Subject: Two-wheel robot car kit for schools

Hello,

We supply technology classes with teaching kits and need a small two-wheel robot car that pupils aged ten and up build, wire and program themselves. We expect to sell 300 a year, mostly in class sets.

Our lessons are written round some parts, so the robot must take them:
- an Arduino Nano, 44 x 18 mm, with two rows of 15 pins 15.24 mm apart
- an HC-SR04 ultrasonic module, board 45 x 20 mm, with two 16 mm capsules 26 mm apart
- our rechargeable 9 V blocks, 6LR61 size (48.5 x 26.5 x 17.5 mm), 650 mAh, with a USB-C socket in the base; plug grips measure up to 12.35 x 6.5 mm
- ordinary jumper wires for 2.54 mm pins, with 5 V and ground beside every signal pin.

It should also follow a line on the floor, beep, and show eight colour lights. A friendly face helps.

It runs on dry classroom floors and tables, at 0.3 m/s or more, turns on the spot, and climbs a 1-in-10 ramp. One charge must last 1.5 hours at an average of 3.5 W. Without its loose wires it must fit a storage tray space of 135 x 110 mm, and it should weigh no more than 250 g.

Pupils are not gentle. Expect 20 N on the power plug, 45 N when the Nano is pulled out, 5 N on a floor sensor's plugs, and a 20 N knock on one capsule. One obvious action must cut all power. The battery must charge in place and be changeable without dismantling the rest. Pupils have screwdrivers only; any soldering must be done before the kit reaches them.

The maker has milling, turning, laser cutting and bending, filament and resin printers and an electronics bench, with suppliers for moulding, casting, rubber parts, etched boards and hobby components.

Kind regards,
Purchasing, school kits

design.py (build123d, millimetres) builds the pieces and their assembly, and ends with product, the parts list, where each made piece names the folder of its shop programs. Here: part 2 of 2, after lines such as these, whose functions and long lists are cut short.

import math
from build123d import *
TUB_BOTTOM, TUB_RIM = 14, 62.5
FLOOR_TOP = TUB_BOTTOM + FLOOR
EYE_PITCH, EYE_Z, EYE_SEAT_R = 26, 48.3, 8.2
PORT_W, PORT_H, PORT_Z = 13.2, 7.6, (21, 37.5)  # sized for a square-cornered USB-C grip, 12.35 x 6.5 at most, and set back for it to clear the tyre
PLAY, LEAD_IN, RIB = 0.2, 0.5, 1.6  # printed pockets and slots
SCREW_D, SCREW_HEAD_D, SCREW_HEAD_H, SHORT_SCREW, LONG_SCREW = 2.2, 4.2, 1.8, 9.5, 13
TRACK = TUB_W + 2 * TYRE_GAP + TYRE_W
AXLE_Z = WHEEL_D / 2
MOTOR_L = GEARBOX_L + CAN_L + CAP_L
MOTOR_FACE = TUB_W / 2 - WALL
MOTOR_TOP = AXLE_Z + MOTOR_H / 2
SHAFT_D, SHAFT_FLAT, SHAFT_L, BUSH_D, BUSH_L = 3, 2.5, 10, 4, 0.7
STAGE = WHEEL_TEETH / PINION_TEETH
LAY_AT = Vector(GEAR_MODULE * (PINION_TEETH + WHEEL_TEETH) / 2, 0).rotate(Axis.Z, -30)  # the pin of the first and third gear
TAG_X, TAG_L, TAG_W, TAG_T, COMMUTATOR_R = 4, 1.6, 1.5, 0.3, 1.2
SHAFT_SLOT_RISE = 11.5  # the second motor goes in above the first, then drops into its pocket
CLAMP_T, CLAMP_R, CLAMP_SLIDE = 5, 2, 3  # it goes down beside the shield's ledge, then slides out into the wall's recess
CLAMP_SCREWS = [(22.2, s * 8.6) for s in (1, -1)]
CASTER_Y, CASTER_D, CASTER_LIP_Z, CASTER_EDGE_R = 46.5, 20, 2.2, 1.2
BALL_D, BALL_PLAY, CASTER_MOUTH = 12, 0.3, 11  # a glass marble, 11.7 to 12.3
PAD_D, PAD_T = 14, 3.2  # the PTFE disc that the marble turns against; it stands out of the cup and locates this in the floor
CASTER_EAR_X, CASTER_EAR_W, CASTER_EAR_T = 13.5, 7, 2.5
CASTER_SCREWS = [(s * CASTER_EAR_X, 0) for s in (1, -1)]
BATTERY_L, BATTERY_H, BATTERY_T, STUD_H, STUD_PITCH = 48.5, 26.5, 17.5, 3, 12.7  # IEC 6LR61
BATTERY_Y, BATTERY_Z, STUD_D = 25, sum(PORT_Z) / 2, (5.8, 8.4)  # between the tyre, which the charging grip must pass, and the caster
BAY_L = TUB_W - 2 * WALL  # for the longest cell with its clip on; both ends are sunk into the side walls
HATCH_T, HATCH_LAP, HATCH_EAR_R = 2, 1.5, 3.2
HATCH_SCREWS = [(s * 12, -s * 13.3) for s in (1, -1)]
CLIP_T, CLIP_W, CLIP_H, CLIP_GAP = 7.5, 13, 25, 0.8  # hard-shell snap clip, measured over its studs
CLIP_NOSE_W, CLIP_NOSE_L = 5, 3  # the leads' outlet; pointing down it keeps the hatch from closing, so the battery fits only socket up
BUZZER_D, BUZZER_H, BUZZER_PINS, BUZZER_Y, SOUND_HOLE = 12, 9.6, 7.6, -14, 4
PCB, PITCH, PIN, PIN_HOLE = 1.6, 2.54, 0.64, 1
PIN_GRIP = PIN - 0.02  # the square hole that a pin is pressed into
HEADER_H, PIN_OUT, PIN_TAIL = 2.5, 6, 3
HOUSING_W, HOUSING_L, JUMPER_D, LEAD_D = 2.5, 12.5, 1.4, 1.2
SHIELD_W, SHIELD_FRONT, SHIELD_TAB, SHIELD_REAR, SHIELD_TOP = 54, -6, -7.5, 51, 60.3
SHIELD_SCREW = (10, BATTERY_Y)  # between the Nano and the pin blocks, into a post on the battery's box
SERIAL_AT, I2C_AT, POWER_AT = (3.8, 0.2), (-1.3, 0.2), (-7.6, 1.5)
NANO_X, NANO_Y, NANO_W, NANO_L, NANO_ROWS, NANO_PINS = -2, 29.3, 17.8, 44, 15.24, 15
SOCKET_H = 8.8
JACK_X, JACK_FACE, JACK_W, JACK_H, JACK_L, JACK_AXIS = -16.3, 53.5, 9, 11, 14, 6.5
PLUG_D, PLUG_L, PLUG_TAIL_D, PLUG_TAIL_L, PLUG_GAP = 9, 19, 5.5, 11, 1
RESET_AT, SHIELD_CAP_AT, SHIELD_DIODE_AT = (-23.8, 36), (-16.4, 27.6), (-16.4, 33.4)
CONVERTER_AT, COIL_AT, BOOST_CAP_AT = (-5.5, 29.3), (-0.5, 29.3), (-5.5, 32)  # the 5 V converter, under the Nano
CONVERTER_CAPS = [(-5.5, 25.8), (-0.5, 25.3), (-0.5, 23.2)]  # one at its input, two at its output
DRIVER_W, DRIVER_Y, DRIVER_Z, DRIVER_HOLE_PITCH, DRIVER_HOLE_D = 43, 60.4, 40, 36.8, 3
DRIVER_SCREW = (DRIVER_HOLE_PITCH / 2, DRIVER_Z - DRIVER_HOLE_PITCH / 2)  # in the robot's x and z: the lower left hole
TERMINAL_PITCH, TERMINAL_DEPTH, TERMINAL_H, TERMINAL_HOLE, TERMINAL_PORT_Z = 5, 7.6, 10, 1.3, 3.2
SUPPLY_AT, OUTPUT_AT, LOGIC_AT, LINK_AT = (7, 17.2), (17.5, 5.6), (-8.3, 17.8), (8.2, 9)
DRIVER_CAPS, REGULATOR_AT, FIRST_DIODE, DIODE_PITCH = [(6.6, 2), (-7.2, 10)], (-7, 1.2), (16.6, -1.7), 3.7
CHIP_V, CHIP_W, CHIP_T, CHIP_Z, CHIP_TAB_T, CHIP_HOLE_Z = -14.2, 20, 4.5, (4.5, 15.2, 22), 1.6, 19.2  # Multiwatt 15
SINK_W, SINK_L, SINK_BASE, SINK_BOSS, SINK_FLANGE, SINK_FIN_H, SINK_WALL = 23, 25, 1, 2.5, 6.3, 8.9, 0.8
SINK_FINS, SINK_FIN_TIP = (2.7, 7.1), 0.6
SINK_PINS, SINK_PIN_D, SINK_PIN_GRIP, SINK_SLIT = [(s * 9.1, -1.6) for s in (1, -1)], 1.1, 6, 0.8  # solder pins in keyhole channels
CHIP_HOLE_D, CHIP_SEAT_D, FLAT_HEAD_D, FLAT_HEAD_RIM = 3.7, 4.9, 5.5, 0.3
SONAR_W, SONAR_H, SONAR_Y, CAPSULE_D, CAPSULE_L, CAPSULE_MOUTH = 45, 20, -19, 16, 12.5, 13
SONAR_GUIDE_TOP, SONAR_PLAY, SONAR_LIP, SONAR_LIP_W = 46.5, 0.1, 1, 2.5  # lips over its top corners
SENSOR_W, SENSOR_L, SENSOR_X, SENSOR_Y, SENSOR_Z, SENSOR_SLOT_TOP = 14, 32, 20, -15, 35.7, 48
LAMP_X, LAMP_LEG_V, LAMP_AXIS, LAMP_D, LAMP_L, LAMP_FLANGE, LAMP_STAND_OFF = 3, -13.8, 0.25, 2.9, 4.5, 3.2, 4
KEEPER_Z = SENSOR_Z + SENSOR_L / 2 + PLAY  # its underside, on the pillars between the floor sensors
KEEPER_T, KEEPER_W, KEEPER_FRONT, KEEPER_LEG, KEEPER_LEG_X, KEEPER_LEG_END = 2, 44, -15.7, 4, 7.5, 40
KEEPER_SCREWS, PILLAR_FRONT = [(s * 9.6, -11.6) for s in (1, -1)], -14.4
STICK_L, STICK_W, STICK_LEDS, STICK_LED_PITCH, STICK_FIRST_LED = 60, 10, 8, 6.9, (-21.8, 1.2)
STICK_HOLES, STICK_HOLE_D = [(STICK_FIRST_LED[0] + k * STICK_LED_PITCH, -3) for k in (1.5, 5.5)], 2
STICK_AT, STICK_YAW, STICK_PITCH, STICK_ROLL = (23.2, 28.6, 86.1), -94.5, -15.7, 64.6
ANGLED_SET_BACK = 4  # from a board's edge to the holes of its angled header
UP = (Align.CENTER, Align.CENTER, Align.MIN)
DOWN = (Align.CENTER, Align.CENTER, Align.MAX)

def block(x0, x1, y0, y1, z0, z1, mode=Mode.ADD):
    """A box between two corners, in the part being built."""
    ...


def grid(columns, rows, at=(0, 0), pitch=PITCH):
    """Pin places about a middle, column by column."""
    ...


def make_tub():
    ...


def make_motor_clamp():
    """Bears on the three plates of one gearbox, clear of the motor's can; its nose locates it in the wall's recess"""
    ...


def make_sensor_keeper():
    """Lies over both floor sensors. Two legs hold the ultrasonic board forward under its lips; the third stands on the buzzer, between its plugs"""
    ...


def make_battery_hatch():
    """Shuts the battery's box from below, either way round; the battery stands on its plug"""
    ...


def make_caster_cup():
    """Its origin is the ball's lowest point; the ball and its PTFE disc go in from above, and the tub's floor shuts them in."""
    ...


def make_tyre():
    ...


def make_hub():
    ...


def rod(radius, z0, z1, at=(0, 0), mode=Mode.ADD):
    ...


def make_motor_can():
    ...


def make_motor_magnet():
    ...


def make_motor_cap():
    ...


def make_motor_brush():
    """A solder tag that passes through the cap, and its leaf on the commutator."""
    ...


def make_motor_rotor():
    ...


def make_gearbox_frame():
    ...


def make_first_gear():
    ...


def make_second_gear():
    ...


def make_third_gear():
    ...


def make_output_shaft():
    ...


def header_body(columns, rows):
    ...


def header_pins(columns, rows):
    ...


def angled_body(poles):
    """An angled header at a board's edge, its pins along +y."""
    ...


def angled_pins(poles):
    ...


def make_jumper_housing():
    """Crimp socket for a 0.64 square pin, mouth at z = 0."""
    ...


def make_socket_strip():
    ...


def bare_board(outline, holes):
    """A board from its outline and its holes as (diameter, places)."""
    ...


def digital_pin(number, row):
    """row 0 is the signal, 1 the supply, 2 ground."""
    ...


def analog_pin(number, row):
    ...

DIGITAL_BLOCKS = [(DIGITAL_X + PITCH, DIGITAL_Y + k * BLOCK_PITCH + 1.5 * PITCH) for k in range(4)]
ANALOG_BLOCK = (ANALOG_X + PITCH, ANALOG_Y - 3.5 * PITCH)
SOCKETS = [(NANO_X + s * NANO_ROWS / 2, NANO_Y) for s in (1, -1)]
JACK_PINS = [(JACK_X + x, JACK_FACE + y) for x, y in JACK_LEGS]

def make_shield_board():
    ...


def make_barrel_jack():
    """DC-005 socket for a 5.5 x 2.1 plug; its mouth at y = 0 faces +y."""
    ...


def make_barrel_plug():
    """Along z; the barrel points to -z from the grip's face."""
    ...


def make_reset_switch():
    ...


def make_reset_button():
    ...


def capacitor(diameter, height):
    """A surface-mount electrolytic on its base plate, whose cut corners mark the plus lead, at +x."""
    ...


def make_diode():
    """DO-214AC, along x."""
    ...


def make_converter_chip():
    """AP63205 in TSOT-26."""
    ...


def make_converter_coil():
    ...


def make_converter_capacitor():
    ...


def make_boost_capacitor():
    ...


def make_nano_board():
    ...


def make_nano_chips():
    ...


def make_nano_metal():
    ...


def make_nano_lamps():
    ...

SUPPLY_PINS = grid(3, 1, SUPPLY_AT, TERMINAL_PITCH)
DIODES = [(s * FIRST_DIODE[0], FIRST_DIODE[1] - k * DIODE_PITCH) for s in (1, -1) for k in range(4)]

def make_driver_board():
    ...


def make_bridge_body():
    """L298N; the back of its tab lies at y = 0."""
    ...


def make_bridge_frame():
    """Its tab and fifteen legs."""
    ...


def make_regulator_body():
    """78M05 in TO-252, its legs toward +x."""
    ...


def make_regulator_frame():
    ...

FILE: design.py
def make_heat_sink():
    """Stock 23 x 25 sink: the chip lies on y = 0 between two flanges, the fins point to -y."""
    edge = SINK_W / 2
    half = [(edge - SINK_WALL, 0), (edge - SINK_WALL, SINK_FLANGE), (edge, SINK_FLANGE), (edge, -SINK_FIN_H), (edge - SINK_FIN_TIP, -SINK_FIN_H), (edge - SINK_WALL, -SINK_BOSS)]
    for x, (outer, inner) in zip(reversed(SINK_FINS), ((SINK_BOSS, SINK_BASE), (SINK_BASE, SINK_BOSS))):
        half += [(x + SINK_WALL / 2, -outer), (x + SINK_FIN_TIP / 2, -SINK_FIN_H), (x - SINK_FIN_TIP / 2, -SINK_FIN_H), (x - SINK_WALL / 2, -inner)]
    with BuildPart() as sink:
        with BuildSketch() as profile:
            Polygon(*reversed(half), *[(-x, y) for x, y in half], align=None)
            ends = profile.vertices().group_by(Axis.Y)
            fillet(ends[0] + ends[-1], 0.25)
            with Locations(SINK_PINS):
                Circle(SINK_PIN_D / 2, mode=Mode.SUBTRACT)
                Rectangle(SINK_SLIT, SINK_BOSS, align=(Align.CENTER, Align.MAX), mode=Mode.SUBTRACT)
        extrude(amount=SINK_L, dir=(0, 0, 1))
        with Locations(Plane.XZ.shift_origin((0, 0, CHIP_HOLE_Z))):
            Cylinder(1.5, SINK_BOSS + 1, align=UP, mode=Mode.SUBTRACT)  # M3
    return sink.part


def make_sink_pin():
    """Comes pressed into the sink's channel"""
    with BuildPart() as pin:
        rod(SINK_PIN_D / 2, -PIN_TAIL, SINK_PIN_GRIP)
        chamfer(pin.edges().group_by(Axis.Z)[0], 0.3)
    return pin.part


def terminal_body(poles):
    """A 5 mm screw terminal, its wire ports toward +y."""
    half = TERMINAL_DEPTH / 2
    with BuildPart() as body:
        with BuildSketch(Plane.YZ):
            Polygon((-half, 0), (half, 0), (half, 6), (half - 1.3, TERMINAL_H), (-half + 1, TERMINAL_H), (-half, 7), align=None)
        extrude(amount=poles * TERMINAL_PITCH / 2, both=True)
        for x, _ in grid(poles, 1, pitch=TERMINAL_PITCH):
            rod(1.85, 0.8, TERMINAL_H, (x, 0), Mode.SUBTRACT)
            rod(0.5, 0, 0.8, (x, 0), Mode.SUBTRACT)
            block(x - 1.85, x + 1.85, 0, half, 0.8, 5.4, Mode.SUBTRACT)
        for x, _ in grid(poles - 1, 1, pitch=TERMINAL_PITCH):  # grooves between the poles
            block(x - 0.3, x + 0.3, -half + 1.4, half - 1.7, TERMINAL_H - 1.5, TERMINAL_H, Mode.SUBTRACT)
            block(x - 0.5, x + 0.5, half - 0.9, half, 6, TERMINAL_H, Mode.SUBTRACT)
    return body.part


def make_terminal_clamp():
    """One pole of a screw terminal: its cage, screw and pin."""
    with BuildPart() as clamp:
        block(-1.85, 1.85, 0, 3, 0.8, 5.4)
        rod(1.8, 0.8, 8.4)
        rod(0.5, -PIN_TAIL, 0.8)
        block(-1.4, 1.4, 0.5, 3, 1.6, 4.8, Mode.SUBTRACT)
        block(-0.3, 0.3, -2, 2, 7.6, 8.4, Mode.SUBTRACT)
    return clamp.part


def make_link_cap():
    """The shorting link that feeds the driver's regulator."""
    with BuildPart() as cap:
        Box(5, HOUSING_W, PIN_OUT + 0.4, align=UP)
        with Locations(grid(2, 1)):
            Box(PIN_GRIP, PIN_GRIP, PIN_OUT + 0.4, align=UP, mode=Mode.SUBTRACT)
        block(-1.8, 1.8, -0.6, 0.6, PIN_OUT - 1, PIN_OUT + 0.4, Mode.SUBTRACT)
    return cap.part


# ======================================================== HC-SR04 module, floor sensor, LED stick
def make_sonar_board():
    corners = [(x * (SONAR_W / 2 - 2), y * (SONAR_H / 2 - 1.8)) for x in (1, -1) for y in (1, -1)]
    return bare_board(Rectangle(SONAR_W, SONAR_H), [(1.6, corners), (PIN_HOLE, grid(4, 1, (0, SONAR_H / 2 - ANGLED_SET_BACK)))])


def make_sonar_chips():
    with BuildPart() as chips:  # on its back
        with Locations(grid(3, 1, (0, 0), 12)):
            Box(4, 9, 1.5, align=DOWN)
    return chips.part


def make_capsule():
    with BuildPart() as capsule:
        rod(CAPSULE_D / 2, 0, CAPSULE_L)
        fillet(capsule.edges().group_by(Axis.Z)[-1], 0.5)
        rod(CAPSULE_MOUTH / 2, 3, CAPSULE_L, mode=Mode.SUBTRACT)
        with BuildSketch(Plane.XZ):  # the radiating cone on its piezo disc
            Polygon((0, 3), (1, 3), (1, 6), (3.6, 8.5), (3.3, 8.8), (0, 7), align=None)
        revolve(axis=Axis.Z)
    return capsule.part


def make_capsule_mesh():
    radius, top = CAPSULE_MOUTH / 2, CAPSULE_L - 0.6
    with BuildPart() as mesh:
        rod(radius, 3, top)
        rod(radius - 0.3, 3.3, top - 0.2, mode=Mode.SUBTRACT)
        rod(3.7, 3, 3.3, mode=Mode.SUBTRACT)
        with Locations([(x, y, top) for x, y in grid(13, 13, pitch=0.9) if math.hypot(x, y) < radius - 0.7]):
            Box(0.5, 0.5, 0.2, align=DOWN, mode=Mode.SUBTRACT)
    return mesh.part


SENSOR_HEADER_PINS = grid(3, 1, (0, SENSOR_L / 2 - ANGLED_SET_BACK))
LAMP_PINS = {s: grid(2, 1, (s * LAMP_X, LAMP_LEG_V)) for s in (1, -1)}
STICK_LED_PLACES = [(STICK_FIRST_LED[0] + k * STICK_LED_PITCH, STICK_FIRST_LED[1]) for k in range(STICK_LEDS)]
STICK_HEADER_PINS = grid(1, 4, (ANGLED_SET_BACK - STICK_L / 2, 0))


def make_sensor_board():
    return bare_board(Rectangle(SENSOR_W, SENSOR_L), [(PIN_HOLE, SENSOR_HEADER_PINS + LAMP_PINS[1] + LAMP_PINS[-1])])


def make_lamp():
    """A 3 mm infrared diode or phototransistor past the board's edge at y = 0, its legs bent down into the board"""
    leg = LAMP_LEG_V + SENSOR_L / 2
    base = Plane.XZ.offset(LAMP_STAND_OFF).shift_origin((0, -LAMP_STAND_OFF, LAMP_AXIS))
    with BuildPart() as lamp:
        with Locations(base):
            Cylinder(LAMP_D / 2, LAMP_L, align=UP)
        fillet(lamp.edges().group_by(Axis.Y)[0], LAMP_D / 2 - 0.2)
        with Locations(base):
            Cylinder(LAMP_FLANGE / 2, 1, align=UP)
        for x, _ in grid(2, 1):
            block(x - 0.25, x + 0.25, -LAMP_STAND_OFF, leg + 0.25, 0, 2 * LAMP_AXIS)
            block(x - 0.25, x + 0.25, leg - 0.25, leg + 0.25, -PCB - 0.8, 0)
    return lamp.part


def make_stick_board():
    return bare_board(Rectangle(STICK_L, STICK_W), [(PIN_HOLE, STICK_HEADER_PINS), (STICK_HOLE_D, STICK_HOLES)])


def make_pixel():
    """WS2812B, 5 x 5."""
    with BuildPart() as pixel:
        Box(5, 5, 1.6, align=UP)
        with Locations((0, 0, 1.6)):
            Cone(1.7, 2, 0.4, align=DOWN, mode=Mode.SUBTRACT)
        with GridLocations(3.3, 1, 2, 1):
            Box(0.9, 5.4, 0.8, align=UP)
    return pixel.part


# ======================================================== Battery, buzzer, ball and fasteners
STUDS = list(zip(grid(1, 2, pitch=STUD_PITCH), STUD_D))


def make_battery():
    """6LR61 size, along z from its base."""
    with BuildPart() as battery:
        with BuildSketch():
            RectangleRounded(BATTERY_T, BATTERY_H, 2)
        extrude(amount=BATTERY_L - STUD_H)
        for at, diameter in STUDS:
            rod(diameter / 2, BATTERY_L - STUD_H, BATTERY_L, at)
        with BuildSketch():  # USB-C charging socket
            with Locations((0, PORT_Z[1] - BATTERY_Z)):
                SlotOverall(8.4, 2.6)
        extrude(amount=6, mode=Mode.SUBTRACT)
    return battery.part


def make_battery_clip():
    with BuildPart() as clip:
        with BuildSketch():
            RectangleRounded(CLIP_W, CLIP_H, 4)
            Rectangle(CLIP_NOSE_W, CLIP_H / 2 + CLIP_NOSE_L, align=(Align.CENTER, Align.MIN))
        extrude(amount=CLIP_T)
        for at, diameter in STUDS:
            rod(diameter / 2 - 0.02, 0, STUD_H - CLIP_GAP, at, Mode.SUBTRACT)
    return clip.part


def make_buzzer():
    """Sound hole down, pins up; they are square"""
    with BuildPart() as buzzer:
        rod(BUZZER_D / 2, 0, BUZZER_H)
        chamfer(buzzer.edges().group_by(Axis.Z)[0], 0.4)
        rod(1, 0, 2, mode=Mode.SUBTRACT)
        with Locations([(x, y, BUZZER_H) for x, y in grid(2, 1, pitch=BUZZER_PINS)]):
            Box(PIN, PIN, PIN_OUT, align=UP)
    return buzzer.part


def make_ball():
    with BuildPart() as ball:
        Sphere(BALL_D / 2)
    return ball.part


def make_caster_pad():
    with BuildPart() as pad:
        rod(PAD_D / 2, 0, PAD_T)
    return pad.part


def pan_screw(length):
    """Pan head screw for plastics."""
    tip = 0.8 * SCREW_D
    with BuildPart() as screw:
        rod(SCREW_HEAD_D / 2, 0, SCREW_HEAD_H)
        fillet(screw.edges().group_by(Axis.Z)[-1], 0.45 * SCREW_HEAD_H)
        rod(SCREW_D / 2, tip - length, 0)
        with Locations((0, 0, -length)):
            Cone(0.2, SCREW_D / 2, tip, align=UP)
        with Locations([Pos(Z=SCREW_HEAD_H) * Rot(Z=turn) for turn in (0, 90)]):
            Box(SCREW_D, SCREW_D / 5, 0.6 * SCREW_HEAD_H, align=DOWN, mode=Mode.SUBTRACT)
    return screw.part


def make_sink_screw():
    """ISO 7046 M3 x 6, from the top of its head."""
    cone = (FLAT_HEAD_D - 3) / 2
    with BuildPart() as screw:
        with BuildSketch(Plane.XZ):
            Polygon((0, 0), (0, -6), (1.15, -6), (1.5, -5.65), (1.5, -FLAT_HEAD_RIM - cone), (FLAT_HEAD_D / 2, -FLAT_HEAD_RIM), (FLAT_HEAD_D / 2, 0), align=None)
        revolve(axis=Axis.Z)
        with Locations([Rot(Z=turn) for turn in (0, 90)]):
            Box(3, 0.6, 1.3, align=DOWN, mode=Mode.SUBTRACT)
    return screw.part


# ======================================================== Sizes of the stock parts above
def make_digital_block():
    return header_body(3, 4)


def make_digital_pins():
    return header_pins(3, 4)


def make_analog_block():
    return header_body(3, 8)


def make_analog_pins():
    return header_pins(3, 8)


def make_bus_block():
    return header_body(1, 4)


def make_bus_pins():
    return header_pins(1, 4)


def make_power_block():
    return header_body(2, 3)


def make_power_pins():
    return header_pins(2, 3)


def make_logic_block():
    return header_body(6, 1)


def make_logic_pins():
    return header_pins(6, 1)


def make_link_block():
    return header_body(2, 1)


def make_link_pins():
    return header_pins(2, 1)


def make_four_way_block():
    return angled_body(4)


def make_four_way_pins():
    return angled_pins(4)


def make_three_way_block():
    return angled_body(3)


def make_three_way_pins():
    return angled_pins(3)


def make_supply_terminal():
    return terminal_body(3)


def make_motor_terminal():
    return terminal_body(2)


def make_shield_capacitor():
    return capacitor(6.3, 5.6)


def make_driver_capacitor():
    return capacitor(8, 10.2)


def make_clamp_screw():
    return pan_screw(LONG_SCREW)


def make_caster_screw():
    return pan_screw(SHORT_SCREW)


def make_tub_screw():
    return pan_screw(SHORT_SCREW)


# ======================================================== Places
SIDES = (1, -1)  # left, right
UNDER = Pos(Z=-PCB)  # from a board's top to its underside


def outward(side, x):
    """On the axle, z pointing out of the robot."""
    return Plane((side * x, 0, AXLE_Z), x_dir=(0, side, 0), z_dir=(side, 0, 0)).location


def facing_back(x, y, z):
    return Plane((x, y, z), x_dir=(-1, 0, 0), z_dir=(0, 1, 0)).location


WHEELS = [outward(s, TRACK / 2) for s in SIDES]
MOTORS = [outward(s, MOTOR_FACE) for s in SIDES]
MOTOR_CLAMPS = [Pos(Z=MOTOR_TOP) * Rot(Z=turn) for turn in (0, 180)]
CASTER, HATCH, KEEPER = Pos(0, CASTER_Y), Pos(0, BATTERY_Y, TUB_BOTTOM), Pos(Z=KEEPER_Z)
SHIELD = Pos(Z=SHIELD_TOP)
NANO = SHIELD * Pos(NANO_X, NANO_Y, SOCKET_H + HEADER_H)
PLUG = SHIELD * Pos(JACK_X, JACK_FACE + PLUG_GAP, JACK_AXIS) * Rot(X=-90)
DRIVER = facing_back(0, DRIVER_Y + PCB, DRIVER_Z)
CHIP = DRIVER * Pos(0, CHIP_V)
OUTPUTS = [DRIVER * Pos(-s * OUTPUT_AT[0], OUTPUT_AT[1]) * Rot(Z=90 * s) for s in SIDES]
SONAR = Plane((0, SONAR_Y, EYE_Z), x_dir=(1, 0, 0), z_dir=(0, -1, 0)).location
CAPSULES = [SONAR * Pos(s * EYE_PITCH / 2, 0) for s in SIDES]
SENSORS = [facing_back(s * SENSOR_X, SENSOR_Y + PCB, SENSOR_Z) for s in SIDES]
STICK = Pos(STICK_AT) * Rot(Z=STICK_YAW) * Rot(Y=STICK_PITCH) * Rot(X=STICK_ROLL)
SONAR_HEADER, STICK_HEADER = SONAR * Pos(0, SONAR_H / 2), STICK * Pos(-STICK_L / 2, 0) * Rot(Z=90)
SENSOR_HEADERS = [place * Pos(0, SENSOR_L / 2) for place in SENSORS]
BATTERY = Plane((LEAD_IN - BAY_L / 2, BATTERY_Y, BATTERY_Z), x_dir=(0, 1, 0), z_dir=(1, 0, 0)).location
BUZZER = Pos(0, BUZZER_Y, FLOOR_TOP)


# ======================================================== Wiring
# Each socket is (the piece whose pin it sits on, the housing's place).
def digital(number, row):
    return f"Digital pins-{number // 4 + 1}", SHIELD * Pos(*digital_pin(number, row), HEADER_H)


def analog(number, row):
    return "Analog pins-1", SHIELD * Pos(*analog_pin(number, row), HEADER_H)


def angled(copy, header, poles, pin):
    return copy, header * Pos(grid(poles, 1)[pin][0], 0, PITCH / 2) * Rot(X=-90)


def sonar(pin):
    return angled("Sonar pins-1", SONAR_HEADER, 4, ("GND", "ECHO", "TRIG", "VCC").index(pin))


def sensor(number, pin):
    return angled(f"Sensor pins-{number}", SENSOR_HEADERS[number - 1], 3, ("OUT", "GND", "VCC").index(pin))


def stick(pin):
    return angled("Stick pins-1", STICK_HEADER, 4, ("spare GND", "GND", "VCC", "DIN").index(pin))


def logic(pin):
    return "Logic pins-1", DRIVER * Pos(*grid(6, 1, LOGIC_AT)[("ENB", "IN4", "IN3", "IN2", "IN1", "ENA").index(pin)], HEADER_H)


def buzzer(side):
    return "Buzzer-1", BUZZER * Pos(side * BUZZER_PINS / 2, 0, BUZZER_H)


def tag(side, pole):
    """The ends of the soldered and clamped leads, z along the wire."""
    return MOTORS[SIDES.index(side)] * Pos(pole * TAG_X, 0.75, -MOTOR_L - TAG_L * 0.6) * Rot(X=-90)


def port(terminal, poles, pole):
    return terminal * Pos(grid(poles, 1, pitch=TERMINAL_PITCH)[pole][0], 2.5, TERMINAL_PORT_Z) * Rot(X=-90)


def under_plug(end):
    """The lead that comes in from the side, below the barrel plug."""
    return end * Pos(Z=1.3) * Rot(Y=55)


def clip_lead(place):
    return BATTERY * Pos(place * LEAD_D * 1.1, CLIP_H / 2 + CLIP_NOSE_L, BATTERY_L - STUD_H + CLIP_GAP + CLIP_T / 2) * Rot(X=-90)


def jack_leg(number):
    """Under the shield; 0 is the centre pin's leg, 1 the sleeve's."""
    return SHIELD * Pos(*JACK_PINS[number], -PIN_TAIL) * Rot(X=180)


def plug_lead(side):
    return PLUG * Pos(0, side * 0.75, PLUG_L + PLUG_TAIL_L - 1.5)


SIGNAL, SUPPLY, GROUND = range(3)
COLOURS = {"red": "#c0282e", "white": "#e4dfd2", "yellow": "#dcc03c", "orange": "#e58234", "purple": "#553a80", "blue": "#1f4a88",
           "grey": "#a29e94", "brown": "#694a36", "black": "#1c1c1c", "green": "#2a9474"}

# Jumper wires: colour, the two sockets, and the way between them
JUMPERS = [
    ("red", sonar("VCC"), digital(7, SUPPLY),
     [(2, -22, 86), (1, -27, 97), (2, -34, 108), (11, -45, 124), (14, -47, 128), (29, -40, 143), (39, -23, 141), (41, -12, 131),
      (39, -3, 117), (31, 6, 99), (23, 11, 86)]),
    ("white", sonar("GND"), digital(7, GROUND),
     [(-5.5, -24, 90), (-7, -25.5, 103), (-6, -26, 118), (1.5, -32, 132), (12, -41, 141), (23, -39, 150), (31, -28, 151), (37, -14, 142.5),
      (39, -4, 128), (38, 1, 118), (35, 5, 106), (26.5, 11, 90.5)]),
    ("yellow", sonar("TRIG"), digital(7, SIGNAL),
     [(-5, -18.5, 88), (-8, -19, 94), (-14.5, -19.5, 113), (-13, -20, 124), (-2, -25, 138), (11, -27, 146), (24, -20, 148), (32, -10, 143),
      (35.5, 8, 129), (35, 13, 123), (29, 21, 107), (18, 22, 91)]),
    ("orange", sonar("ECHO"), digital(6, SIGNAL),
     [(-4, -21, 89), (-8, -24, 105), (-10, -25, 115), (-10, -25, 122), (-8, -24, 135), (1, -18, 147), (9, -8, 148), (16, 6, 142),
      (20, 19, 131), (22, 28, 118), (20, 26.5, 102), (19, 25, 99.5)]),
    ("purple", sensor(2, "VCC"), digital(9, SUPPLY),
     [(-26, -12, 75), (-29, -12, 83), (-34, -10.5, 97), (-37, -6, 116), (-36, -5, 123), (-25, -10, 136), (-11, -15, 144), (-2, -12, 147),
      (9, 2, 143), (18.5, 16, 128), (21, 19, 122), (22, 21, 104), (19, 20, 91)]),
    ("blue", sensor(2, "GND"), digital(9, GROUND),
     [(-21, -12, 74), (-31, -14, 101), (-38, -8, 119), (-39, -6, 121), (-38, 0, 135), (-26, -5, 143), (-14, -9, 147), (-1, -4, 147),
      (4, 3, 144), (9, 17, 133), (10.5, 28, 121), (12, 34, 102), (14, 32, 94)]),
    ("grey", sensor(2, "OUT"), digital(9, SIGNAL),
     [(-19, -12.5, 75), (-24.5, -17, 95), (-27, -18.5, 107), (-28, -17, 126), (-26, -16, 133), (-15, -9, 145), (-6, 4, 145), (-2, 13, 140),
      (4, 23, 127), (8, 27, 115), (11.5, 28.5, 102)]),
    ("white", sensor(1, "VCC"), digital(8, SUPPLY),
     [(10, -17, 79), (8.5, -25, 91), (11, -31, 98), (20, -41, 112), (31, -41, 124), (38, -35, 129), (46, -12, 129), (42, 4, 121),
      (33, 16, 111.5), (31, 17, 108), (24.5, 17.5, 86)]),
    ("purple", sensor(1, "OUT"), digital(8, SIGNAL),
     [(15, -14, 79), (12, -20, 88), (14, -30, 98), (24, -42, 111), (26, -43, 113), (45, -40, 123), (55, -16, 122), (51, -5, 115),
      (44, 3, 108), (36.5, 9, 100), (25, 15.5, 85.5)]),
    ("brown", sensor(1, "GND"), digital(8, GROUND),
     [(13, -17, 80), (12, -23, 88), (17, -35, 100.5), (23, -41, 108), (35, -43, 117), (48, -36, 122), (57, -22, 121), (59, -12, 118),
      (52, 3, 109), (41, 13, 101), (25.5, 22, 85)]),
    ("brown", analog(0, SIGNAL), buzzer(-1),
     [(-23, 21, 90), (-27, 21.5, 104), (-34, 13, 125), (-38, -3, 133), (-42, -13, 131), (-42, -20, 123), (-35, -30, 106), (-24, -31, 85),
      (-17, -25, 73), (-14, -21, 68), (-9.5, -15, 61), (-4.6, -10.2, 54), (-3.9, -11.5, 45)]),
    ("white", analog(0, GROUND), buzzer(1),
     [(-14.5, 21, 97), (-15, 20.5, 106), (-20, 14, 125), (-26, 4, 134), (-33, -10, 136), (-36, -15, 131), (-37, -21, 117), (-33, -25, 102),
      (-20, -24, 75), (-15.5, -22, 67.5), (-5, -14, 59.5), (2.5, -10.2, 54), (3.9, -11.5, 45)]),
    ("purple", digital(2, SIGNAL), logic("IN4"),
     [(18, 6.5, 93), (24, 10, 101.5), (35, 20, 110), (42, 31, 112), (50, 46, 111.5), (56, 61, 109), (59, 78, 103), (56.5, 88, 98),
      (50, 98, 89), (30, 103, 71), (18, 92, 62)]),
    ("orange", digital(3, SIGNAL), logic("IN3"),
     [(18, 9, 92), (28, 15, 103), (34, 20, 106), (44, 35, 106), (57, 61, 102), (59, 65, 101), (62, 83, 95), (51, 99, 87),
      (43, 103, 79), (32, 103, 69), (16, 94, 62)]),
    ("blue", digital(4, SIGNAL), logic("IN1"),
     [(18, 12, 90), (26, 17, 102), (37, 28, 110), (43, 37, 111), (51, 51, 110), (56, 70, 107), (55, 84, 100), (49, 94, 89),
      (39, 102, 77), (23, 103, 65), (12, 95, 60)]),
    ("grey", digital(5, SIGNAL), logic("IN2"),
     [(20.5, 17, 94), (25, 20, 98), (39, 31, 103), (44, 37, 103), (61, 65, 101), (64, 77, 98), (63, 87, 93), (51, 100, 80),
      (41, 104, 72), (30, 104, 65), (16.5, 96, 60)]),
    ("yellow", digital(11, SIGNAL), logic("ENB"),
     [(10, 35, 91), (6.5, 44, 104), (8, 56, 108), (10, 71, 104), (14, 88, 95), (18, 98, 86), (24, 109, 71), (26.5, 116, 54),
      (22, 113, 39), (13, 101, 39), (12, 97, 42)]),
    ("white", digital(10, SIGNAL), logic("ENA"),
     [(14, 29, 81), (13, 32, 105), (9, 37, 116), (1, 46, 125), (-13, 66.5, 127), (-15, 75, 125), (-15, 97, 112), (-13, 105, 100),
      (-11, 109, 87), (-7, 106, 67), (-3, 95, 58)]),
    ("grey", digital(12, SIGNAL), stick("DIN"),
     [(14, 38, 89), (12, 42, 106), (10, 45, 122), (14, 48, 133), (21, 57, 139), (24, 77, 139), (22, 90, 138), (19, 112, 134),
      (16, 126, 128), (16, 131, 114), (18, 128, 106), (24, 114, 91.5), (27, 104, 84), (28.5, 86, 77)]),
    ("purple", digital(12, SUPPLY), stick("VCC"),
     [(16, 40.5, 89.5), (17.5, 42.5, 101.5), (29, 50, 116), (36, 62, 120), (37, 78, 119), (28, 97, 115), (23, 103, 113), (14, 121, 110),
      (7.5, 137, 106), (7, 140, 101), (16, 129, 87), (19, 125, 85), (26, 112, 77), (28, 87, 73)]),
    ("brown", digital(12, GROUND), stick("GND"),
     [(15.5, 39, 90), (10, 50, 101), (6, 57, 108), (6, 73, 121), (8, 84, 119), (8, 96, 114), (4, 113, 110), (2, 130, 100),
      (5, 134, 91), (14, 129, 77), (20, 121, 70), (23, 107, 67), (24, 91, 68)]),
]

# Battery and motor leads: colour, the two ends, and the way between them
LEADS = [
    ("red", jack_leg(0), under_plug(port(DRIVER * Pos(SUPPLY_AT), 3, 2)),
     [(-15, 40, 51), (9, 47, 46), (15, 54, 54.5), (13, 64, 69.5), (9, 67, 85), (7, 67.5, 89), (4, 68, 93), (-5.5, 72, 98),
      (-17, 78, 99), (-25, 81, 94), (-27, 81, 90), (-28, 80, 84), (-27, 75, 72.5), (-26, 72, 67), (-23, 68.5, 62.5)]),
    ("black", jack_leg(1), port(DRIVER * Pos(SUPPLY_AT), 3, 1),
     [(-9, 47, 48), (4.5, 50, 47.5), (12, 56, 56), (8.5, 64, 73.5), (3, 67, 88), (0, 69, 91.5), (-15, 85, 96), (-20, 92, 96),
      (-26, 99, 94), (-31, 104, 87), (-27, 93.5, 71), (-19, 80.5, 71.5), (-12.5, 72.5, 73)]),
    ("red", plug_lead(1), clip_lead(-0.5),
     [(-8, 90.5, 67.5), (0, 89, 69), (21.5, 75.5, 68), (23.5, 71.5, 66), (21.5, 53.5, 57), (22.5, 38, 54.5), (23, 29.5, 53.5)]),
    ("black", plug_lead(-1), clip_lead(0.5),
     [(-9, 100, 78), (-1.5, 112, 79), (12, 123, 66), (19, 121, 65), (26, 113, 69), (30, 101, 73), (28, 72, 69), (22, 61.5, 64.5),
      (20, 47, 54), (21, 33.5, 51.5)]),
    ("yellow", tag(1, 1), port(OUTPUTS[0], 2, 0),
     [(1.5, 9.5, 43), (0.5, 20, 49), (-2, 38, 50), (-3, 50, 55), (0, 56.5, 63), (11, 62, 71), (24.5, 67.5, 66), (29, 67, 52)]),
    ("brown", tag(1, -1), port(OUTPUTS[0], 2, 1),
     [(2.5, -3, 32), (3, 3, 44.5), (3.5, 15, 51), (2, 30, 51.5), (0.5, 43.5, 52.5), (1, 52, 57), (12.5, 61, 68), (24, 66, 65),
      (28, 66, 56)]),
    ("orange", tag(-1, -1), port(OUTPUTS[1], 2, 0),
     [(-4.5, 9, 42), (-7, 18, 48.7), (-11, 34, 50), (-15.5, 45.5, 51.5), (-20, 53, 56), (-29, 65, 65), (-32.5, 71, 64), (-32.5, 74.5, 56), (-30, 72, 51.5)]),
    ("green", tag(-1, 1), port(OUTPUTS[1], 2, 1),
     [(-3, -1, 38), (-4.5, 10, 49), (-6.5, 21, 51.5), (-13, 47, 52.5), (-19, 55.5, 56), (-28, 63.5, 60.5), (-34, 73, 58), (-33, 75, 51)]),
]
HOUSINGS = [socket for _, first, second, _ in JUMPERS for socket in (first, second)]


def cable(colour, diameter, first, last, way):
    """A wire that leaves both its ends along their z and runs smoothly through the points of its way."""
    points = [first.position, *map(Vector, way), last.position]
    bends = [((b - a).normalized() * (c - b).length + (c - b).normalized() * (b - a).length).normalized() for a, b, c in zip(points, points[1:], points[2:])]
    headings = [Plane(first).z_dir, *bends, -Plane(last).z_dir]
    return {"d": diameter, "finish": f"{COLOURS[colour]} plastic",
            "through": [["body", [round(v, 2) for v in p], [round(v, 3) for v in h]] for p, h in zip(points, headings)]}


def copies(name, count):
    return [f"{name}-{n + 1}" for n in range(count)]


def put(names, way=(0, 0, 1), travel=30):
    return {"put": names if isinstance(names, list) else [names], "from": [round(v, 4) for v in way], "travel": travel}


if __name__ == "__main__":
    hub, tyre, housing, screw, lamp = make_hub(), make_tyre(), make_jumper_housing(), make_tub_screw(), make_lamp()
    mesh, magnet, brush, clamp = make_capsule_mesh(), make_motor_magnet(), make_motor_brush(), make_terminal_clamp()
    assembly = Compound(children=[
        Location() * make_tub(),  # Tub-1
        *[place * make_motor_clamp() for place in MOTOR_CLAMPS],  # Motor clamp
        *[place * Pos(x, y, CLAMP_T) * make_clamp_screw() for place in MOTOR_CLAMPS for x, y in CLAMP_SCREWS],  # Clamp screw
        CASTER * make_caster_cup(),  # Caster cup-1
        CASTER * Pos(Z=BALL_D / 2) * make_ball(),  # Caster ball-1
        CASTER * Pos(Z=BALL_D) * make_caster_pad(),  # Caster pad-1
        *[CASTER * Pos(x, y, TUB_BOTTOM - CASTER_EAR_T) * Rot(X=180) * make_caster_screw() for x, y in CASTER_SCREWS],  # Caster screw
        HATCH * make_battery_hatch(),  # Battery hatch-1
        *[HATCH * Pos(x, y, -HATCH_T) * Rot(X=180) * screw for x, y in HATCH_SCREWS],  # Tub screw
        KEEPER * make_sensor_keeper(),  # Sensor keeper-1
        *[KEEPER * Pos(x, y, KEEPER_T) * screw for x, y in KEEPER_SCREWS],  # Tub screw
        SHIELD * Pos(SHIELD_SCREW) * screw,  # Tub screw-5
        facing_back(DRIVER_SCREW[0], DRIVER_Y + PCB, DRIVER_SCREW[1]) * screw,  # Tub screw-6
        *[place * hub for place in WHEELS],  # Hub
        *[place * tyre for place in WHEELS],  # Tyre
        *[place * make_motor_can() for place in MOTORS],  # Motor can
        *[place * Rot(Z=turn) * magnet for place in MOTORS for turn in (0, 180)],  # Motor magnet
        *[place * make_motor_cap() for place in MOTORS],  # Motor cap
        *[place * Rot(Z=turn) * brush for place in MOTORS for turn in (0, 180)],  # Motor brush
        *[place * make_motor_rotor() for place in MOTORS],  # Motor rotor
        *[place * make_gearbox_frame() for place in MOTORS],  # Gearbox frame
        *[place * Pos(LAY_AT) * make_first_gear() for place in MOTORS],  # First gear
        *[place * make_second_gear() for place in MOTORS],  # Second gear
        *[place * Pos(LAY_AT) * make_third_gear() for place in MOTORS],  # Third gear
        *[place * make_output_shaft() for place in MOTORS],  # Output shaft
        BATTERY * make_battery(),  # Battery-1
        BATTERY * Pos(Z=BATTERY_L - STUD_H + CLIP_GAP) * make_battery_clip(),  # Battery clip-1
        BUZZER * make_buzzer(),  # Buzzer-1
        SHIELD * UNDER * make_shield_board(),  # Shield board-1
        *[SHIELD * Pos(at) * make_digital_block() for at in DIGITAL_BLOCKS],  # Digital block
        *[SHIELD * Pos(at) * make_digital_pins() for at in DIGITAL_BLOCKS],  # Digital pins
        SHIELD * Pos(ANALOG_BLOCK) * make_analog_block(),  # Analog block-1
        SHIELD * Pos(ANALOG_BLOCK) * make_analog_pins(),  # Analog pins-1
        *[SHIELD * Pos(at) * make_bus_block() for at in (SERIAL_AT, I2C_AT)],  # Bus block
        *[SHIELD * Pos(at) * make_bus_pins() for at in (SERIAL_AT, I2C_AT)],  # Bus pins
        SHIELD * Pos(POWER_AT) * make_power_block(),  # Power block-1
        SHIELD * Pos(POWER_AT) * make_power_pins(),  # Power pins-1
        *[SHIELD * Pos(at) * make_socket_strip() for at in SOCKETS],  # Socket strip
        SHIELD * Pos(JACK_X, JACK_FACE) * make_barrel_jack(),  # Barrel jack-1
        SHIELD * Pos(RESET_AT) * make_reset_switch(),  # Reset switch-1
        SHIELD * Pos(RESET_AT) * make_reset_button(),  # Reset button-1
        SHIELD * Pos(SHIELD_CAP_AT) * make_shield_capacitor(),  # Shield capacitor-1
        SHIELD * Pos(SHIELD_DIODE_AT) * make_diode(),  # Diode-1
        SHIELD * Pos(CONVERTER_AT) * make_converter_chip(),  # Converter chip-1
        SHIELD * Pos(COIL_AT) * make_converter_coil(),  # Converter coil-1
        *[SHIELD * Pos(at) * make_converter_capacitor() for at in CONVERTER_CAPS],  # Converter capacitor
        SHIELD * Pos(BOOST_CAP_AT) * make_boost_capacitor(),  # Boost capacitor-1
        PLUG * make_barrel_plug(),  # Barrel plug-1
        NANO * make_nano_board(),  # Nano board-1
        NANO * make_nano_chips(),  # Nano chips-1
        NANO * make_nano_metal(),  # Nano metal-1
        NANO * make_nano_lamps(),  # Nano lamps-1
        DRIVER * UNDER * make_driver_board(),  # Driver board-1
        CHIP * make_bridge_body(),  # Bridge body-1
        CHIP * make_bridge_frame(),  # Bridge frame-1
        CHIP * make_heat_sink(),  # Heat sink-1
        *[CHIP * Pos(at) * make_sink_pin() for at in SINK_PINS],  # Sink pin
        CHIP * Pos(0, CHIP_TAB_T + FLAT_HEAD_RIM + (FLAT_HEAD_D - CHIP_SEAT_D) / 2, CHIP_HOLE_Z) * Rot(X=-90) * make_sink_screw(),  # Sink screw-1
        DRIVER * Pos(SUPPLY_AT) * make_supply_terminal(),  # Supply terminal-1
        *[place * make_motor_terminal() for place in OUTPUTS],  # Motor terminal
        *[DRIVER * Pos(at) * clamp for at in SUPPLY_PINS],  # Terminal clamp
        *[place * Pos(at) * clamp for place in OUTPUTS for at in grid(2, 1, pitch=TERMINAL_PITCH)],  # Terminal clamp
        *[DRIVER * Pos(at) * make_driver_capacitor() for at in DRIVER_CAPS],  # Driver capacitor
        *[DRIVER * Pos(at) * make_diode() for at in DIODES],  # Diode
        DRIVER * Pos(REGULATOR_AT) * make_regulator_body(),  # Regulator body-1
        DRIVER * Pos(REGULATOR_AT) * make_regulator_frame(),  # Regulator frame-1
        DRIVER * Pos(LOGIC_AT) * make_logic_block(),  # Logic block-1
        DRIVER * Pos(LOGIC_AT) * make_logic_pins(),  # Logic pins-1
        DRIVER * Pos(LINK_AT) * make_link_block(),  # Link block-1
        DRIVER * Pos(LINK_AT) * make_link_pins(),  # Link pins-1
        DRIVER * Pos(*LINK_AT, HEADER_H) * make_link_cap(),  # Link cap-1
        SONAR * UNDER * make_sonar_board(),  # Sonar board-1
        SONAR * UNDER * make_sonar_chips(),  # Sonar chips-1
        *[place * make_capsule() for place in CAPSULES],  # Capsule
        *[place * mesh for place in CAPSULES],  # Capsule mesh
        SONAR_HEADER * make_four_way_block(),  # Sonar block-1
        SONAR_HEADER * make_four_way_pins(),  # Sonar pins-1
        *[place * UNDER * make_sensor_board() for place in SENSORS],  # Sensor board
        *[place * make_three_way_block() for place in SENSOR_HEADERS],  # Sensor block
        *[place * make_three_way_pins() for place in SENSOR_HEADERS],  # Sensor pins
        *[place * Pos(LAMP_X, -SENSOR_L / 2) * lamp for place in SENSORS],  # Infrared diode
        *[place * Pos(-LAMP_X, -SENSOR_L / 2) * lamp for place in SENSORS],  # Phototransistor
        STICK * UNDER * make_stick_board(),  # Stick board-1
        *[STICK * Pos(at) * make_pixel() for at in STICK_LED_PLACES],  # Pixel
        STICK_HEADER * make_four_way_block(),  # Stick block-1
        STICK_HEADER * make_four_way_pins(),  # Stick pins-1
        *[place * housing for _, place in HOUSINGS],  # Jumper housing
    ])

    def unit(name, **parts):
        """The parts of one bought unit, each with its finish, material and grams."""
        return {part.replace("_", " "): {"bought": name, "finish": finish, "material": material, "grams": grams} for part, (finish, material, grams) in parts.items()}

    def header(name, size, colour, pins):
        return unit(f"pin header {size}, 2.54 pitch, 3 A", **{f"{name}_block": (f"{colour} plastic", "PBT-GF30", round(0.025 * pins, 2)), f"{name}_pins": ("nickel", "brass C260", round(0.04 * pins, 2))})

    BLACK, BLUE, YELLOW = "#181818 plastic", "#2a68b8 plastic", "#d8c544"
    STEEL, BRASS = "steel C45", "brass C360"
    SINK = "heat sink 23 x 15 x 25 for Multiwatt, tapped M3, with two solder pins"
    MOTOR_PARTS = [[f"{part}-{n}" for part in ("Motor can", "Motor cap", "Motor rotor", "Gearbox frame", "First gear", "Second gear", "Third gear", "Output shaft")]
                   + [f"Motor {part}-{2 * n - k}" for part in ("magnet", "brush") for k in (1, 0)] for n in (1, 2)]
    NANO_PARTS = ["Nano board-1", "Nano chips-1", "Nano metal-1", "Nano lamps-1"]
    SONAR_PARTS = ["Sonar board-1", "Sonar chips-1", "Sonar block-1", "Sonar pins-1", *copies("Capsule", 2), *copies("Capsule mesh", 2)]
    CLAMPS = copies("Terminal clamp", 7)
    # what is soldered to each board; the last of several copies is the body that holds the leads
    SOLDERED = {
        "Shield board-1": [["Converter chip-1"], ["Converter coil-1"], *[[name] for name in copies("Converter capacitor", 3)], ["Boost capacitor-1"],
                           ["Diode-1"], ["Shield capacitor-1"], ["Reset switch-1", "Reset button-1"], ["Analog pins-1", "Analog block-1"], ["Power pins-1", "Power block-1"],
                           *[[f"Digital pins-{n}", f"Digital block-{n}"] for n in (1, 2, 3, 4)], *[[f"Bus pins-{n}", f"Bus block-{n}"] for n in (1, 2)],
                           ["Socket strip-1"], ["Socket strip-2"], ["Barrel jack-1"]],
        "Driver board-1": [*[[name] for name in copies("Diode", 9)[1:]], ["Regulator frame-1", "Regulator body-1"],
                           ["Driver capacitor-1"], ["Driver capacitor-2"], ["Logic pins-1", "Logic block-1"], ["Link pins-1", "Link block-1"], [*CLAMPS[:3], "Supply terminal-1"],
                           [*CLAMPS[3:5], "Motor terminal-1"], [*CLAMPS[5:], "Motor terminal-2"], [*copies("Sink pin", 2), "Heat sink-1"], ["Bridge frame-1", "Bridge body-1"]],
        **{f"Sensor board-{n}": [[f"Sensor pins-{n}", f"Sensor block-{n}"], [f"Infrared diode-{n}"], [f"Phototransistor-{n}"]] for n in (1, 2)},
        "Stick board-1": [*[[name] for name in copies("Pixel", STICK_LEDS)], ["Stick pins-1", "Stick block-1"]],
    }
    NAMES = ("left", "right")
    TRAIN = [("wheel", "Output shaft", False), ("third gear", "Third gear", True), ("second gear", "Second gear", False), ("first gear", "First gear", True), ("rotor", "Motor rotor", False)]
    HOUSING_ON = [(f"Jumper housing-{n + 1}", pins, Plane(place).z_dir) for n, (pins, place) in enumerate(HOUSINGS)]
    WIRE_END = Pos(Z=HOUSING_L - 1)
    BACK, DOWNWARD = (0, 1, 0), (0, 0, -1)
    TUB_SCREWS = copies("Tub screw", 6)  # two for the hatch, two for the keeper, one each for shield and driver

    def loaded(board, normal):
        return [{"put": [board]}, *[put(parts, normal, 30) for parts in SOLDERED[board]]]

    def plugged(wanted):
        return [put(name, way, 8) for name, pins, way in HOUSING_ON if wanted(pins)]

    product = {
        "name": "Printed two-wheel teaching robot",
        "yearly": 300,
        "pieces": {
            "Tub": {"folder": "tub", "material": "PLA", "finish": "#58a070 plastic"},
            "Motor clamp": {"folder": "motor_clamp", "material": "PLA", "finish": "#58a070 plastic"},
            "Caster cup": {"folder": "caster_cup", "material": "PLA", "finish": "#a4c4dc plastic"},
            "Battery hatch": {"folder": "battery_hatch", "material": "PLA", "finish": "#58a070 plastic"},
            "Sensor keeper": {"folder": "sensor_keeper", "material": "PLA", "finish": BLACK},
            "Shield board": {"folder": "shield_board", "material": "FR4", "finish": "#1c4470 plastic"},
            "Driver board": {"folder": "driver_board", "material": "FR4", "finish": "#a82428 plastic"},
            "Sensor board": {"folder": "sensor_board", "material": "FR4", "finish": BLACK},
            "Stick board": {"folder": "stick_board", "material": "FR4", "finish": BLACK},
            "Clamp screw": {"bought": f"TAPPING {SCREW_D}x{LONG_SCREW}"},
            "Caster screw": {"bought": f"TAPPING {SCREW_D}x{SHORT_SCREW}"},
            "Tub screw": {"bought": f"TAPPING {SCREW_D}x{SHORT_SCREW}"},
            "Sink screw": {"bought": "countersunk screw ISO 7046 M3x6", "finish": "nickel", "material": STEEL, "grams": 0.35,
                           "threads": [{"male": True, "d": 3, "pitch": 0.5, "from": [0, 0, -1.6], "to": [0, 0, -6]}]},
            "Heat sink": {"bought": SINK, "finish": "black anodised", "material": "aluminium 6063-T6", "grams": 5.6,
                          "threads": [{"male": False, "d": 3, "pitch": 0.5, "from": [0, 0, CHIP_HOLE_Z], "to": [0, -SINK_BOSS, CHIP_HOLE_Z]}]},
            **unit(SINK, Sink_pin=("tin", "brass C260", 0.07)),
            **unit("glass marble 12", Caster_ball=("clear", "glass", 2.3)),
            **unit("PTFE disc 14 x 3.2", Caster_pad=("white plastic", "PTFE", 1)),
            **unit("wheel 43 x 17.5 with rubber tyre, for the 3 mm D shaft of N20 motors", Hub=("white plastic", "ABS", 5), Tyre=("black rubber", "rubber NR", 9)),
            **unit("N20 DC motor 6 V 0.36 A with 100:1 spur gearbox, 150 rpm", Motor_can=("zinc steel", "steel DC01", 1.9), Motor_magnet=("dark grey paint", "ferrite", 0.8),
                   Motor_cap=(BLACK, "PA6", 0.15), Motor_brush=("brass", "brass C260", 0.02), Motor_rotor=("copper", "electrical steel M400-50A", 2.4), Gearbox_frame=("brass", BRASS, 2.4),
                   First_gear=("steel", STEEL, 0.14), Second_gear=("steel", STEEL, 0.2), Third_gear=("steel", STEEL, 0.16), Output_shaft=("steel", STEEL, 0.9)),
            **unit("9 V block battery 6LR61 size, Li-ion 650 mAh, with USB-C charger, protection and thermistor", Battery=("#202020 plastic", "ABS", 30)),
            **unit("9 V battery snap clip with leads, 2 A", Battery_clip=(BLACK, "PP", 2)),
            **unit("piezo buzzer 12 x 9.6, 5 V 20 mA", Buzzer=(BLACK, "PBT-GF30", 1.6)),
            **unit("Arduino Nano v3 module, 5 V 30 mA", Nano_board=("#22396a plastic", "FR4", 2.6), Nano_chips=(BLACK, "PBT-GF30", 1.2), Nano_metal=("nickel", "brass C260", 3), Nano_lamps=("white plastic", "PC", 0.02)),
            **unit("HC-SR04 ultrasonic sensor module 5 V 15 mA", Sonar_board=("#1c4470 plastic", "FR4", 3), Sonar_chips=(BLACK, "PBT-GF30", 0.4), Capsule=("aluminium", "aluminium 1050-H14", 2.2),
                   Capsule_mesh=(BLACK, "PA6", 0.2), Sonar_block=(BLACK, "PBT-GF30", 0.1), Sonar_pins=("nickel", "brass C260", 0.2)),
            **unit("L298N dual H-bridge, Multiwatt 15, 46 V 2 A", Bridge_body=(BLACK, "bakelite", 1.2), Bridge_frame=("nickel", "copper", 4.8)),
            **header("Digital", "3 x 4", YELLOW, 12), **header("Analog", "3 x 8", YELLOW, 24), **header("Bus", "1 x 4", YELLOW, 4), **header("Power", "2 x 3", YELLOW, 6),
            **header("Logic", "1 x 6", "#181818", 6), **header("Link", "1 x 2", "#181818", 2), **header("Sensor", "1 x 3 angled", "#181818", 3), **header("Stick", "1 x 4 angled", "#181818", 4),
            **unit("shorting link 2.54, 3 A", Link_cap=(BLACK, "PBT-GF30", 0.15)),
            **unit("socket strip 1 x 15, 2.54 pitch, 3 A", Socket_strip=(BLACK, "PBT-GF30", 1.4)),
            **unit("DC-005 barrel socket 5.5 x 2.1, 2 A", Barrel_jack=(BLACK, "PBT-GF30", 1.6)),
            **unit("barrel plug 5.5 x 2.1 with leads, 2 A", Barrel_plug=("#202020 plastic", "PVC", 4)),
            **unit("tactile switch 3.5 x 6, 50 mA", Reset_switch=("nickel", "brass C260", 0.1), Reset_button=("red plastic", "PA6", 0.01)),
            **unit("rectifier diode M7, 1 A", Diode=(BLACK, "bakelite", 0.06)),
            **unit("78M05 regulator 5 V 0.5 A, TO-252", Regulator_body=(BLACK, "bakelite", 0.13), Regulator_frame=("nickel", "copper", 0.2)),
            **unit("WS2812B RGB LED 5 V 0.3 W", Pixel=("white plastic", "PA6-GF30", 0.08)),
            **unit("electrolytic capacitor 47 uF 25 V", Shield_capacitor=("aluminium", "aluminium 1050-H14", 0.3)),
            **unit("electrolytic capacitor 220 uF 35 V", Driver_capacitor=("aluminium", "aluminium 1050-H14", 0.9)),
            **unit("AP63205 step-down regulator 5 V 2 A, TSOT-26", Converter_chip=(BLACK, "bakelite", 0.02)),
            **unit("inductor 4.7 uH 2 A, 5 x 5 x 3", Converter_coil=("dark grey paint", "ferrite", 0.3)),
            **unit("ceramic capacitor 22 uF 25 V, 3.2 x 1.6", Converter_capacitor=("#a08a6c plastic", "ferrite", 0.04)),
            **unit("ceramic capacitor 0.1 uF 25 V, 1.6 x 0.8", Boost_capacitor=("#a08a6c plastic", "ferrite", 0.01)),
            **unit("screw terminal block, 5 mm pitch, 10 A", Supply_terminal=(BLUE, "PA6", 0.8), Motor_terminal=(BLUE, "PA6", 0.5), Terminal_clamp=("nickel", BRASS, 0.55)),
            **unit("infrared LED 3 mm, 1.3 V 0.02 W", Infrared_diode=("clear", "PC", 0.13)),
            **unit("infrared phototransistor 3 mm", Phototransistor=(BLACK, "PC", 0.13)),
            **unit("jumper wire plug, 1-way crimp socket 2.54, 1 A", Jumper_housing=(BLACK, "PA6", 0.15)),
        },
        "bodies": {"body": [], "caster ball": ["Caster ball-1"],
                   **{f"{side} {body}": [f"{part}-{n}"] + [f"Hub-{n}", f"Tyre-{n}"] * (body == "wheel") for n, side in enumerate(NAMES, 1) for body, part, _ in TRAIN}},
        "joins": [
            *[[f"Hub-{n}", f"Output shaft-{n}", "press"] for n in (1, 2)],
            *[[leads, board, "solder"] for board, units in SOLDERED.items() for parts in units for leads in parts[:-1] or parts],
            *[[*parts, "press"] for units in SOLDERED.values() for parts in units if "block" in parts[-1]],
            *[[name, pins, "press"] for name, pins, _ in HOUSING_ON],
            *[["Nano metal-1", strip, "press"] for strip in copies("Socket strip", 2)],
            ["Link cap-1", "Link pins-1", "press"], ["Barrel plug-1", "Barrel jack-1", "press"], ["Battery clip-1", "Battery-1", "press"],
        ],
        "joints": [
            *[{"name": f"{side} {body}", "type": "hinge", "on": "body", "moves": f"{side} {body}", "axis": [1, 0, 0], "at": list((motor * Pos(LAY_AT * lay)).position)}
              for side, motor in zip(NAMES, MOTORS) for body, _, lay in TRAIN],
            {"name": "caster", "type": "ball", "on": "body", "moves": "caster ball", "at": [0, CASTER_Y, BALL_D / 2], "axis": [0, 0, 1], "slack": True},
        ],
        "couples": [{"follows": f"{side} {fast}", "drive": f"{side} {slow}", "ratio": -STAGE, "between": [f"{pinion}-{n}", f"{gear}-{n}"], "unit": True}
                    for n, side in enumerate(NAMES, 1) for (slow, gear, _), (fast, pinion, _) in zip(TRAIN, TRAIN[1:])],
        # 150 rpm unloaded, and 0.07 N m at stall, after the losses of four stages
        "drives": [{"joint": f"{side} wheel", "by": [f"Motor can-{n}", f"Output shaft-{n}"], "rated": 0.02, "peak": 0.07, "speed": 900, "brake": False} for n, side in enumerate(NAMES, 1)],
        "rolls": {"along": [0, -1, 0], "wheels": [["left wheel", "Tyre-1"], ["right wheel", "Tyre-2"]]},
        # Rails. Battery: 9 V, 0.7 A when driving with every LED white, 1.3 A with both motors stalled as well; its own protection is the fuse. The clip leads to the
        #   barrel plug, and a pair soldered to the socket's legs on to the driver's terminal: pulling the plug cuts everything off.
        #   5 V from the shield's AP63205 on the supply row of every pin block: 0.6 A (stick 0.48, sensors 0.07, Nano 0.03, buzzer 0.02)
        #   of the 1.4 A that its 1 A input diode allows. 5 V, 40 mA from the driver's 78M05 for its own logic.
        # Right motor, 0.36 A at stall: bridge A (2 A; IN1 D4, IN2 D5, ENA D10), orange and green leads.
        # Left motor: bridge B (IN3 D3, IN4 D2, ENB D11), yellow and brown leads. Pulse width keeps both at 6 V; no brakes, no encoders.
        # Ultrasonic module: trigger D7, echo D6. Floor sensors: D8 left, D9 right. LED stick: D12; it hangs on these three wires alone. Buzzer: A0.
        "cables": [cable(colour, JUMPER_D, first[1] * WIRE_END, last[1] * WIRE_END, way) for colour, first, last, way in JUMPERS]
                  + [cable(colour, LEAD_D, first, last, way) for colour, first, last, way in LEADS],
        # Leads are soldered to the motors and the shield before these go in, and each jumper comes with its two housings on; placed singly
        "order": [
            {"put": ["Tub-1"]},
            {"group": "caster", "steps": [{"put": ["Caster cup-1"]}, put("Caster ball-1", travel=16), put("Caster pad-1", travel=5)]},
            put("@caster", DOWNWARD, 15), put(copies("Caster screw", 2), DOWNWARD, 12),
            *[{"put": parts, "path": [[0, 0, SHAFT_SLOT_RISE], [-s * (SHAFT_L + CLAMP_SLIDE), 0, 0], [0, 0, 40]]} for s, parts in zip(SIDES, MOTOR_PARTS)],
            *[{"put": [f"Motor clamp-{n}"], "path": [[-s * CLAMP_SLIDE, 0, 0], [0, 0, 40]]} for n, s in enumerate(SIDES, 1)],
            put(copies("Clamp screw", 4), travel=50),
            put("Buzzer-1", travel=50), *plugged(lambda pins: pins == "Buzzer-1"),
            {"put": SONAR_PARTS, "path": [[0, SONAR_LIP, 0], [0, 0, 30]]},
            *[step for n in (1, 2) for step in ({"group": f"sensor {n}", "steps": loaded(f"Sensor board-{n}", BACK)}, put(f"@sensor {n}", travel=55))],
            put("Sensor keeper-1", travel=45), put(TUB_SCREWS[2:4], travel=25),
            {"group": "supply", "steps": [{"put": ["Battery-1"]}, put("Battery clip-1", (1, 0, 0), 5)]}, put("@supply", DOWNWARD, 35),
            put("Battery hatch-1", DOWNWARD, 8), put(TUB_SCREWS[:2], DOWNWARD, 12),
            {"group": "shield", "steps": loaded("Shield board-1", (0, 0, 1))}, put("@shield", BACK, 75), put(TUB_SCREWS[4], travel=25), put(NANO_PARTS, travel=12),
            {"group": "driver", "steps": [*loaded("Driver board-1", BACK), put("Sink screw-1", travel=40), put("Link cap-1", BACK, 10)]},
            put("@driver", travel=60), put(TUB_SCREWS[5], BACK, 30),
            *[put([f"Hub-{n}", f"Tyre-{n}"], (s, 0, 0), 12) for n, s in enumerate(SIDES, 1)],
            {"group": "stick", "steps": loaded("Stick board-1", Plane(STICK).z_dir) + plugged(lambda pins: pins == "Stick pins-1")},
            *plugged(lambda pins: pins not in ("Buzzer-1", "Stick pins-1")),
            put("@stick", (1, 0, 0), 20),
            put("Barrel plug-1", BACK, 15),
        ],
        "show": [{"light": True, "seconds": 0.5}, {"move": {"roll": 200}, "seconds": 2}, {"move": {"roll": 110}, "seconds": 1},
                 {"move": {"roll": 170}, "seconds": 0.8}, {"move": {"roll": 0}, "seconds": 1.7}],
        "spec": {"grams": 225, "volts": 9, "watts": 3.5, "run_hours": 1.5,
                 # pulling the barrel plug, the Nano and a floor sensor's plugs, and a knock on one eye
                 "loads": [{"on": "Barrel jack-1", "newtons": 20, "way": [0, 1, 0]}, {"on": "Socket strip-2", "newtons": 45, "way": [0, 0, 1]},
                           {"on": "Sensor pins-1", "newtons": 5, "way": [0, 0, 1]}, {"on": "Capsule-1", "newtons": 20, "way": [0, 1, 0]}]},
    }
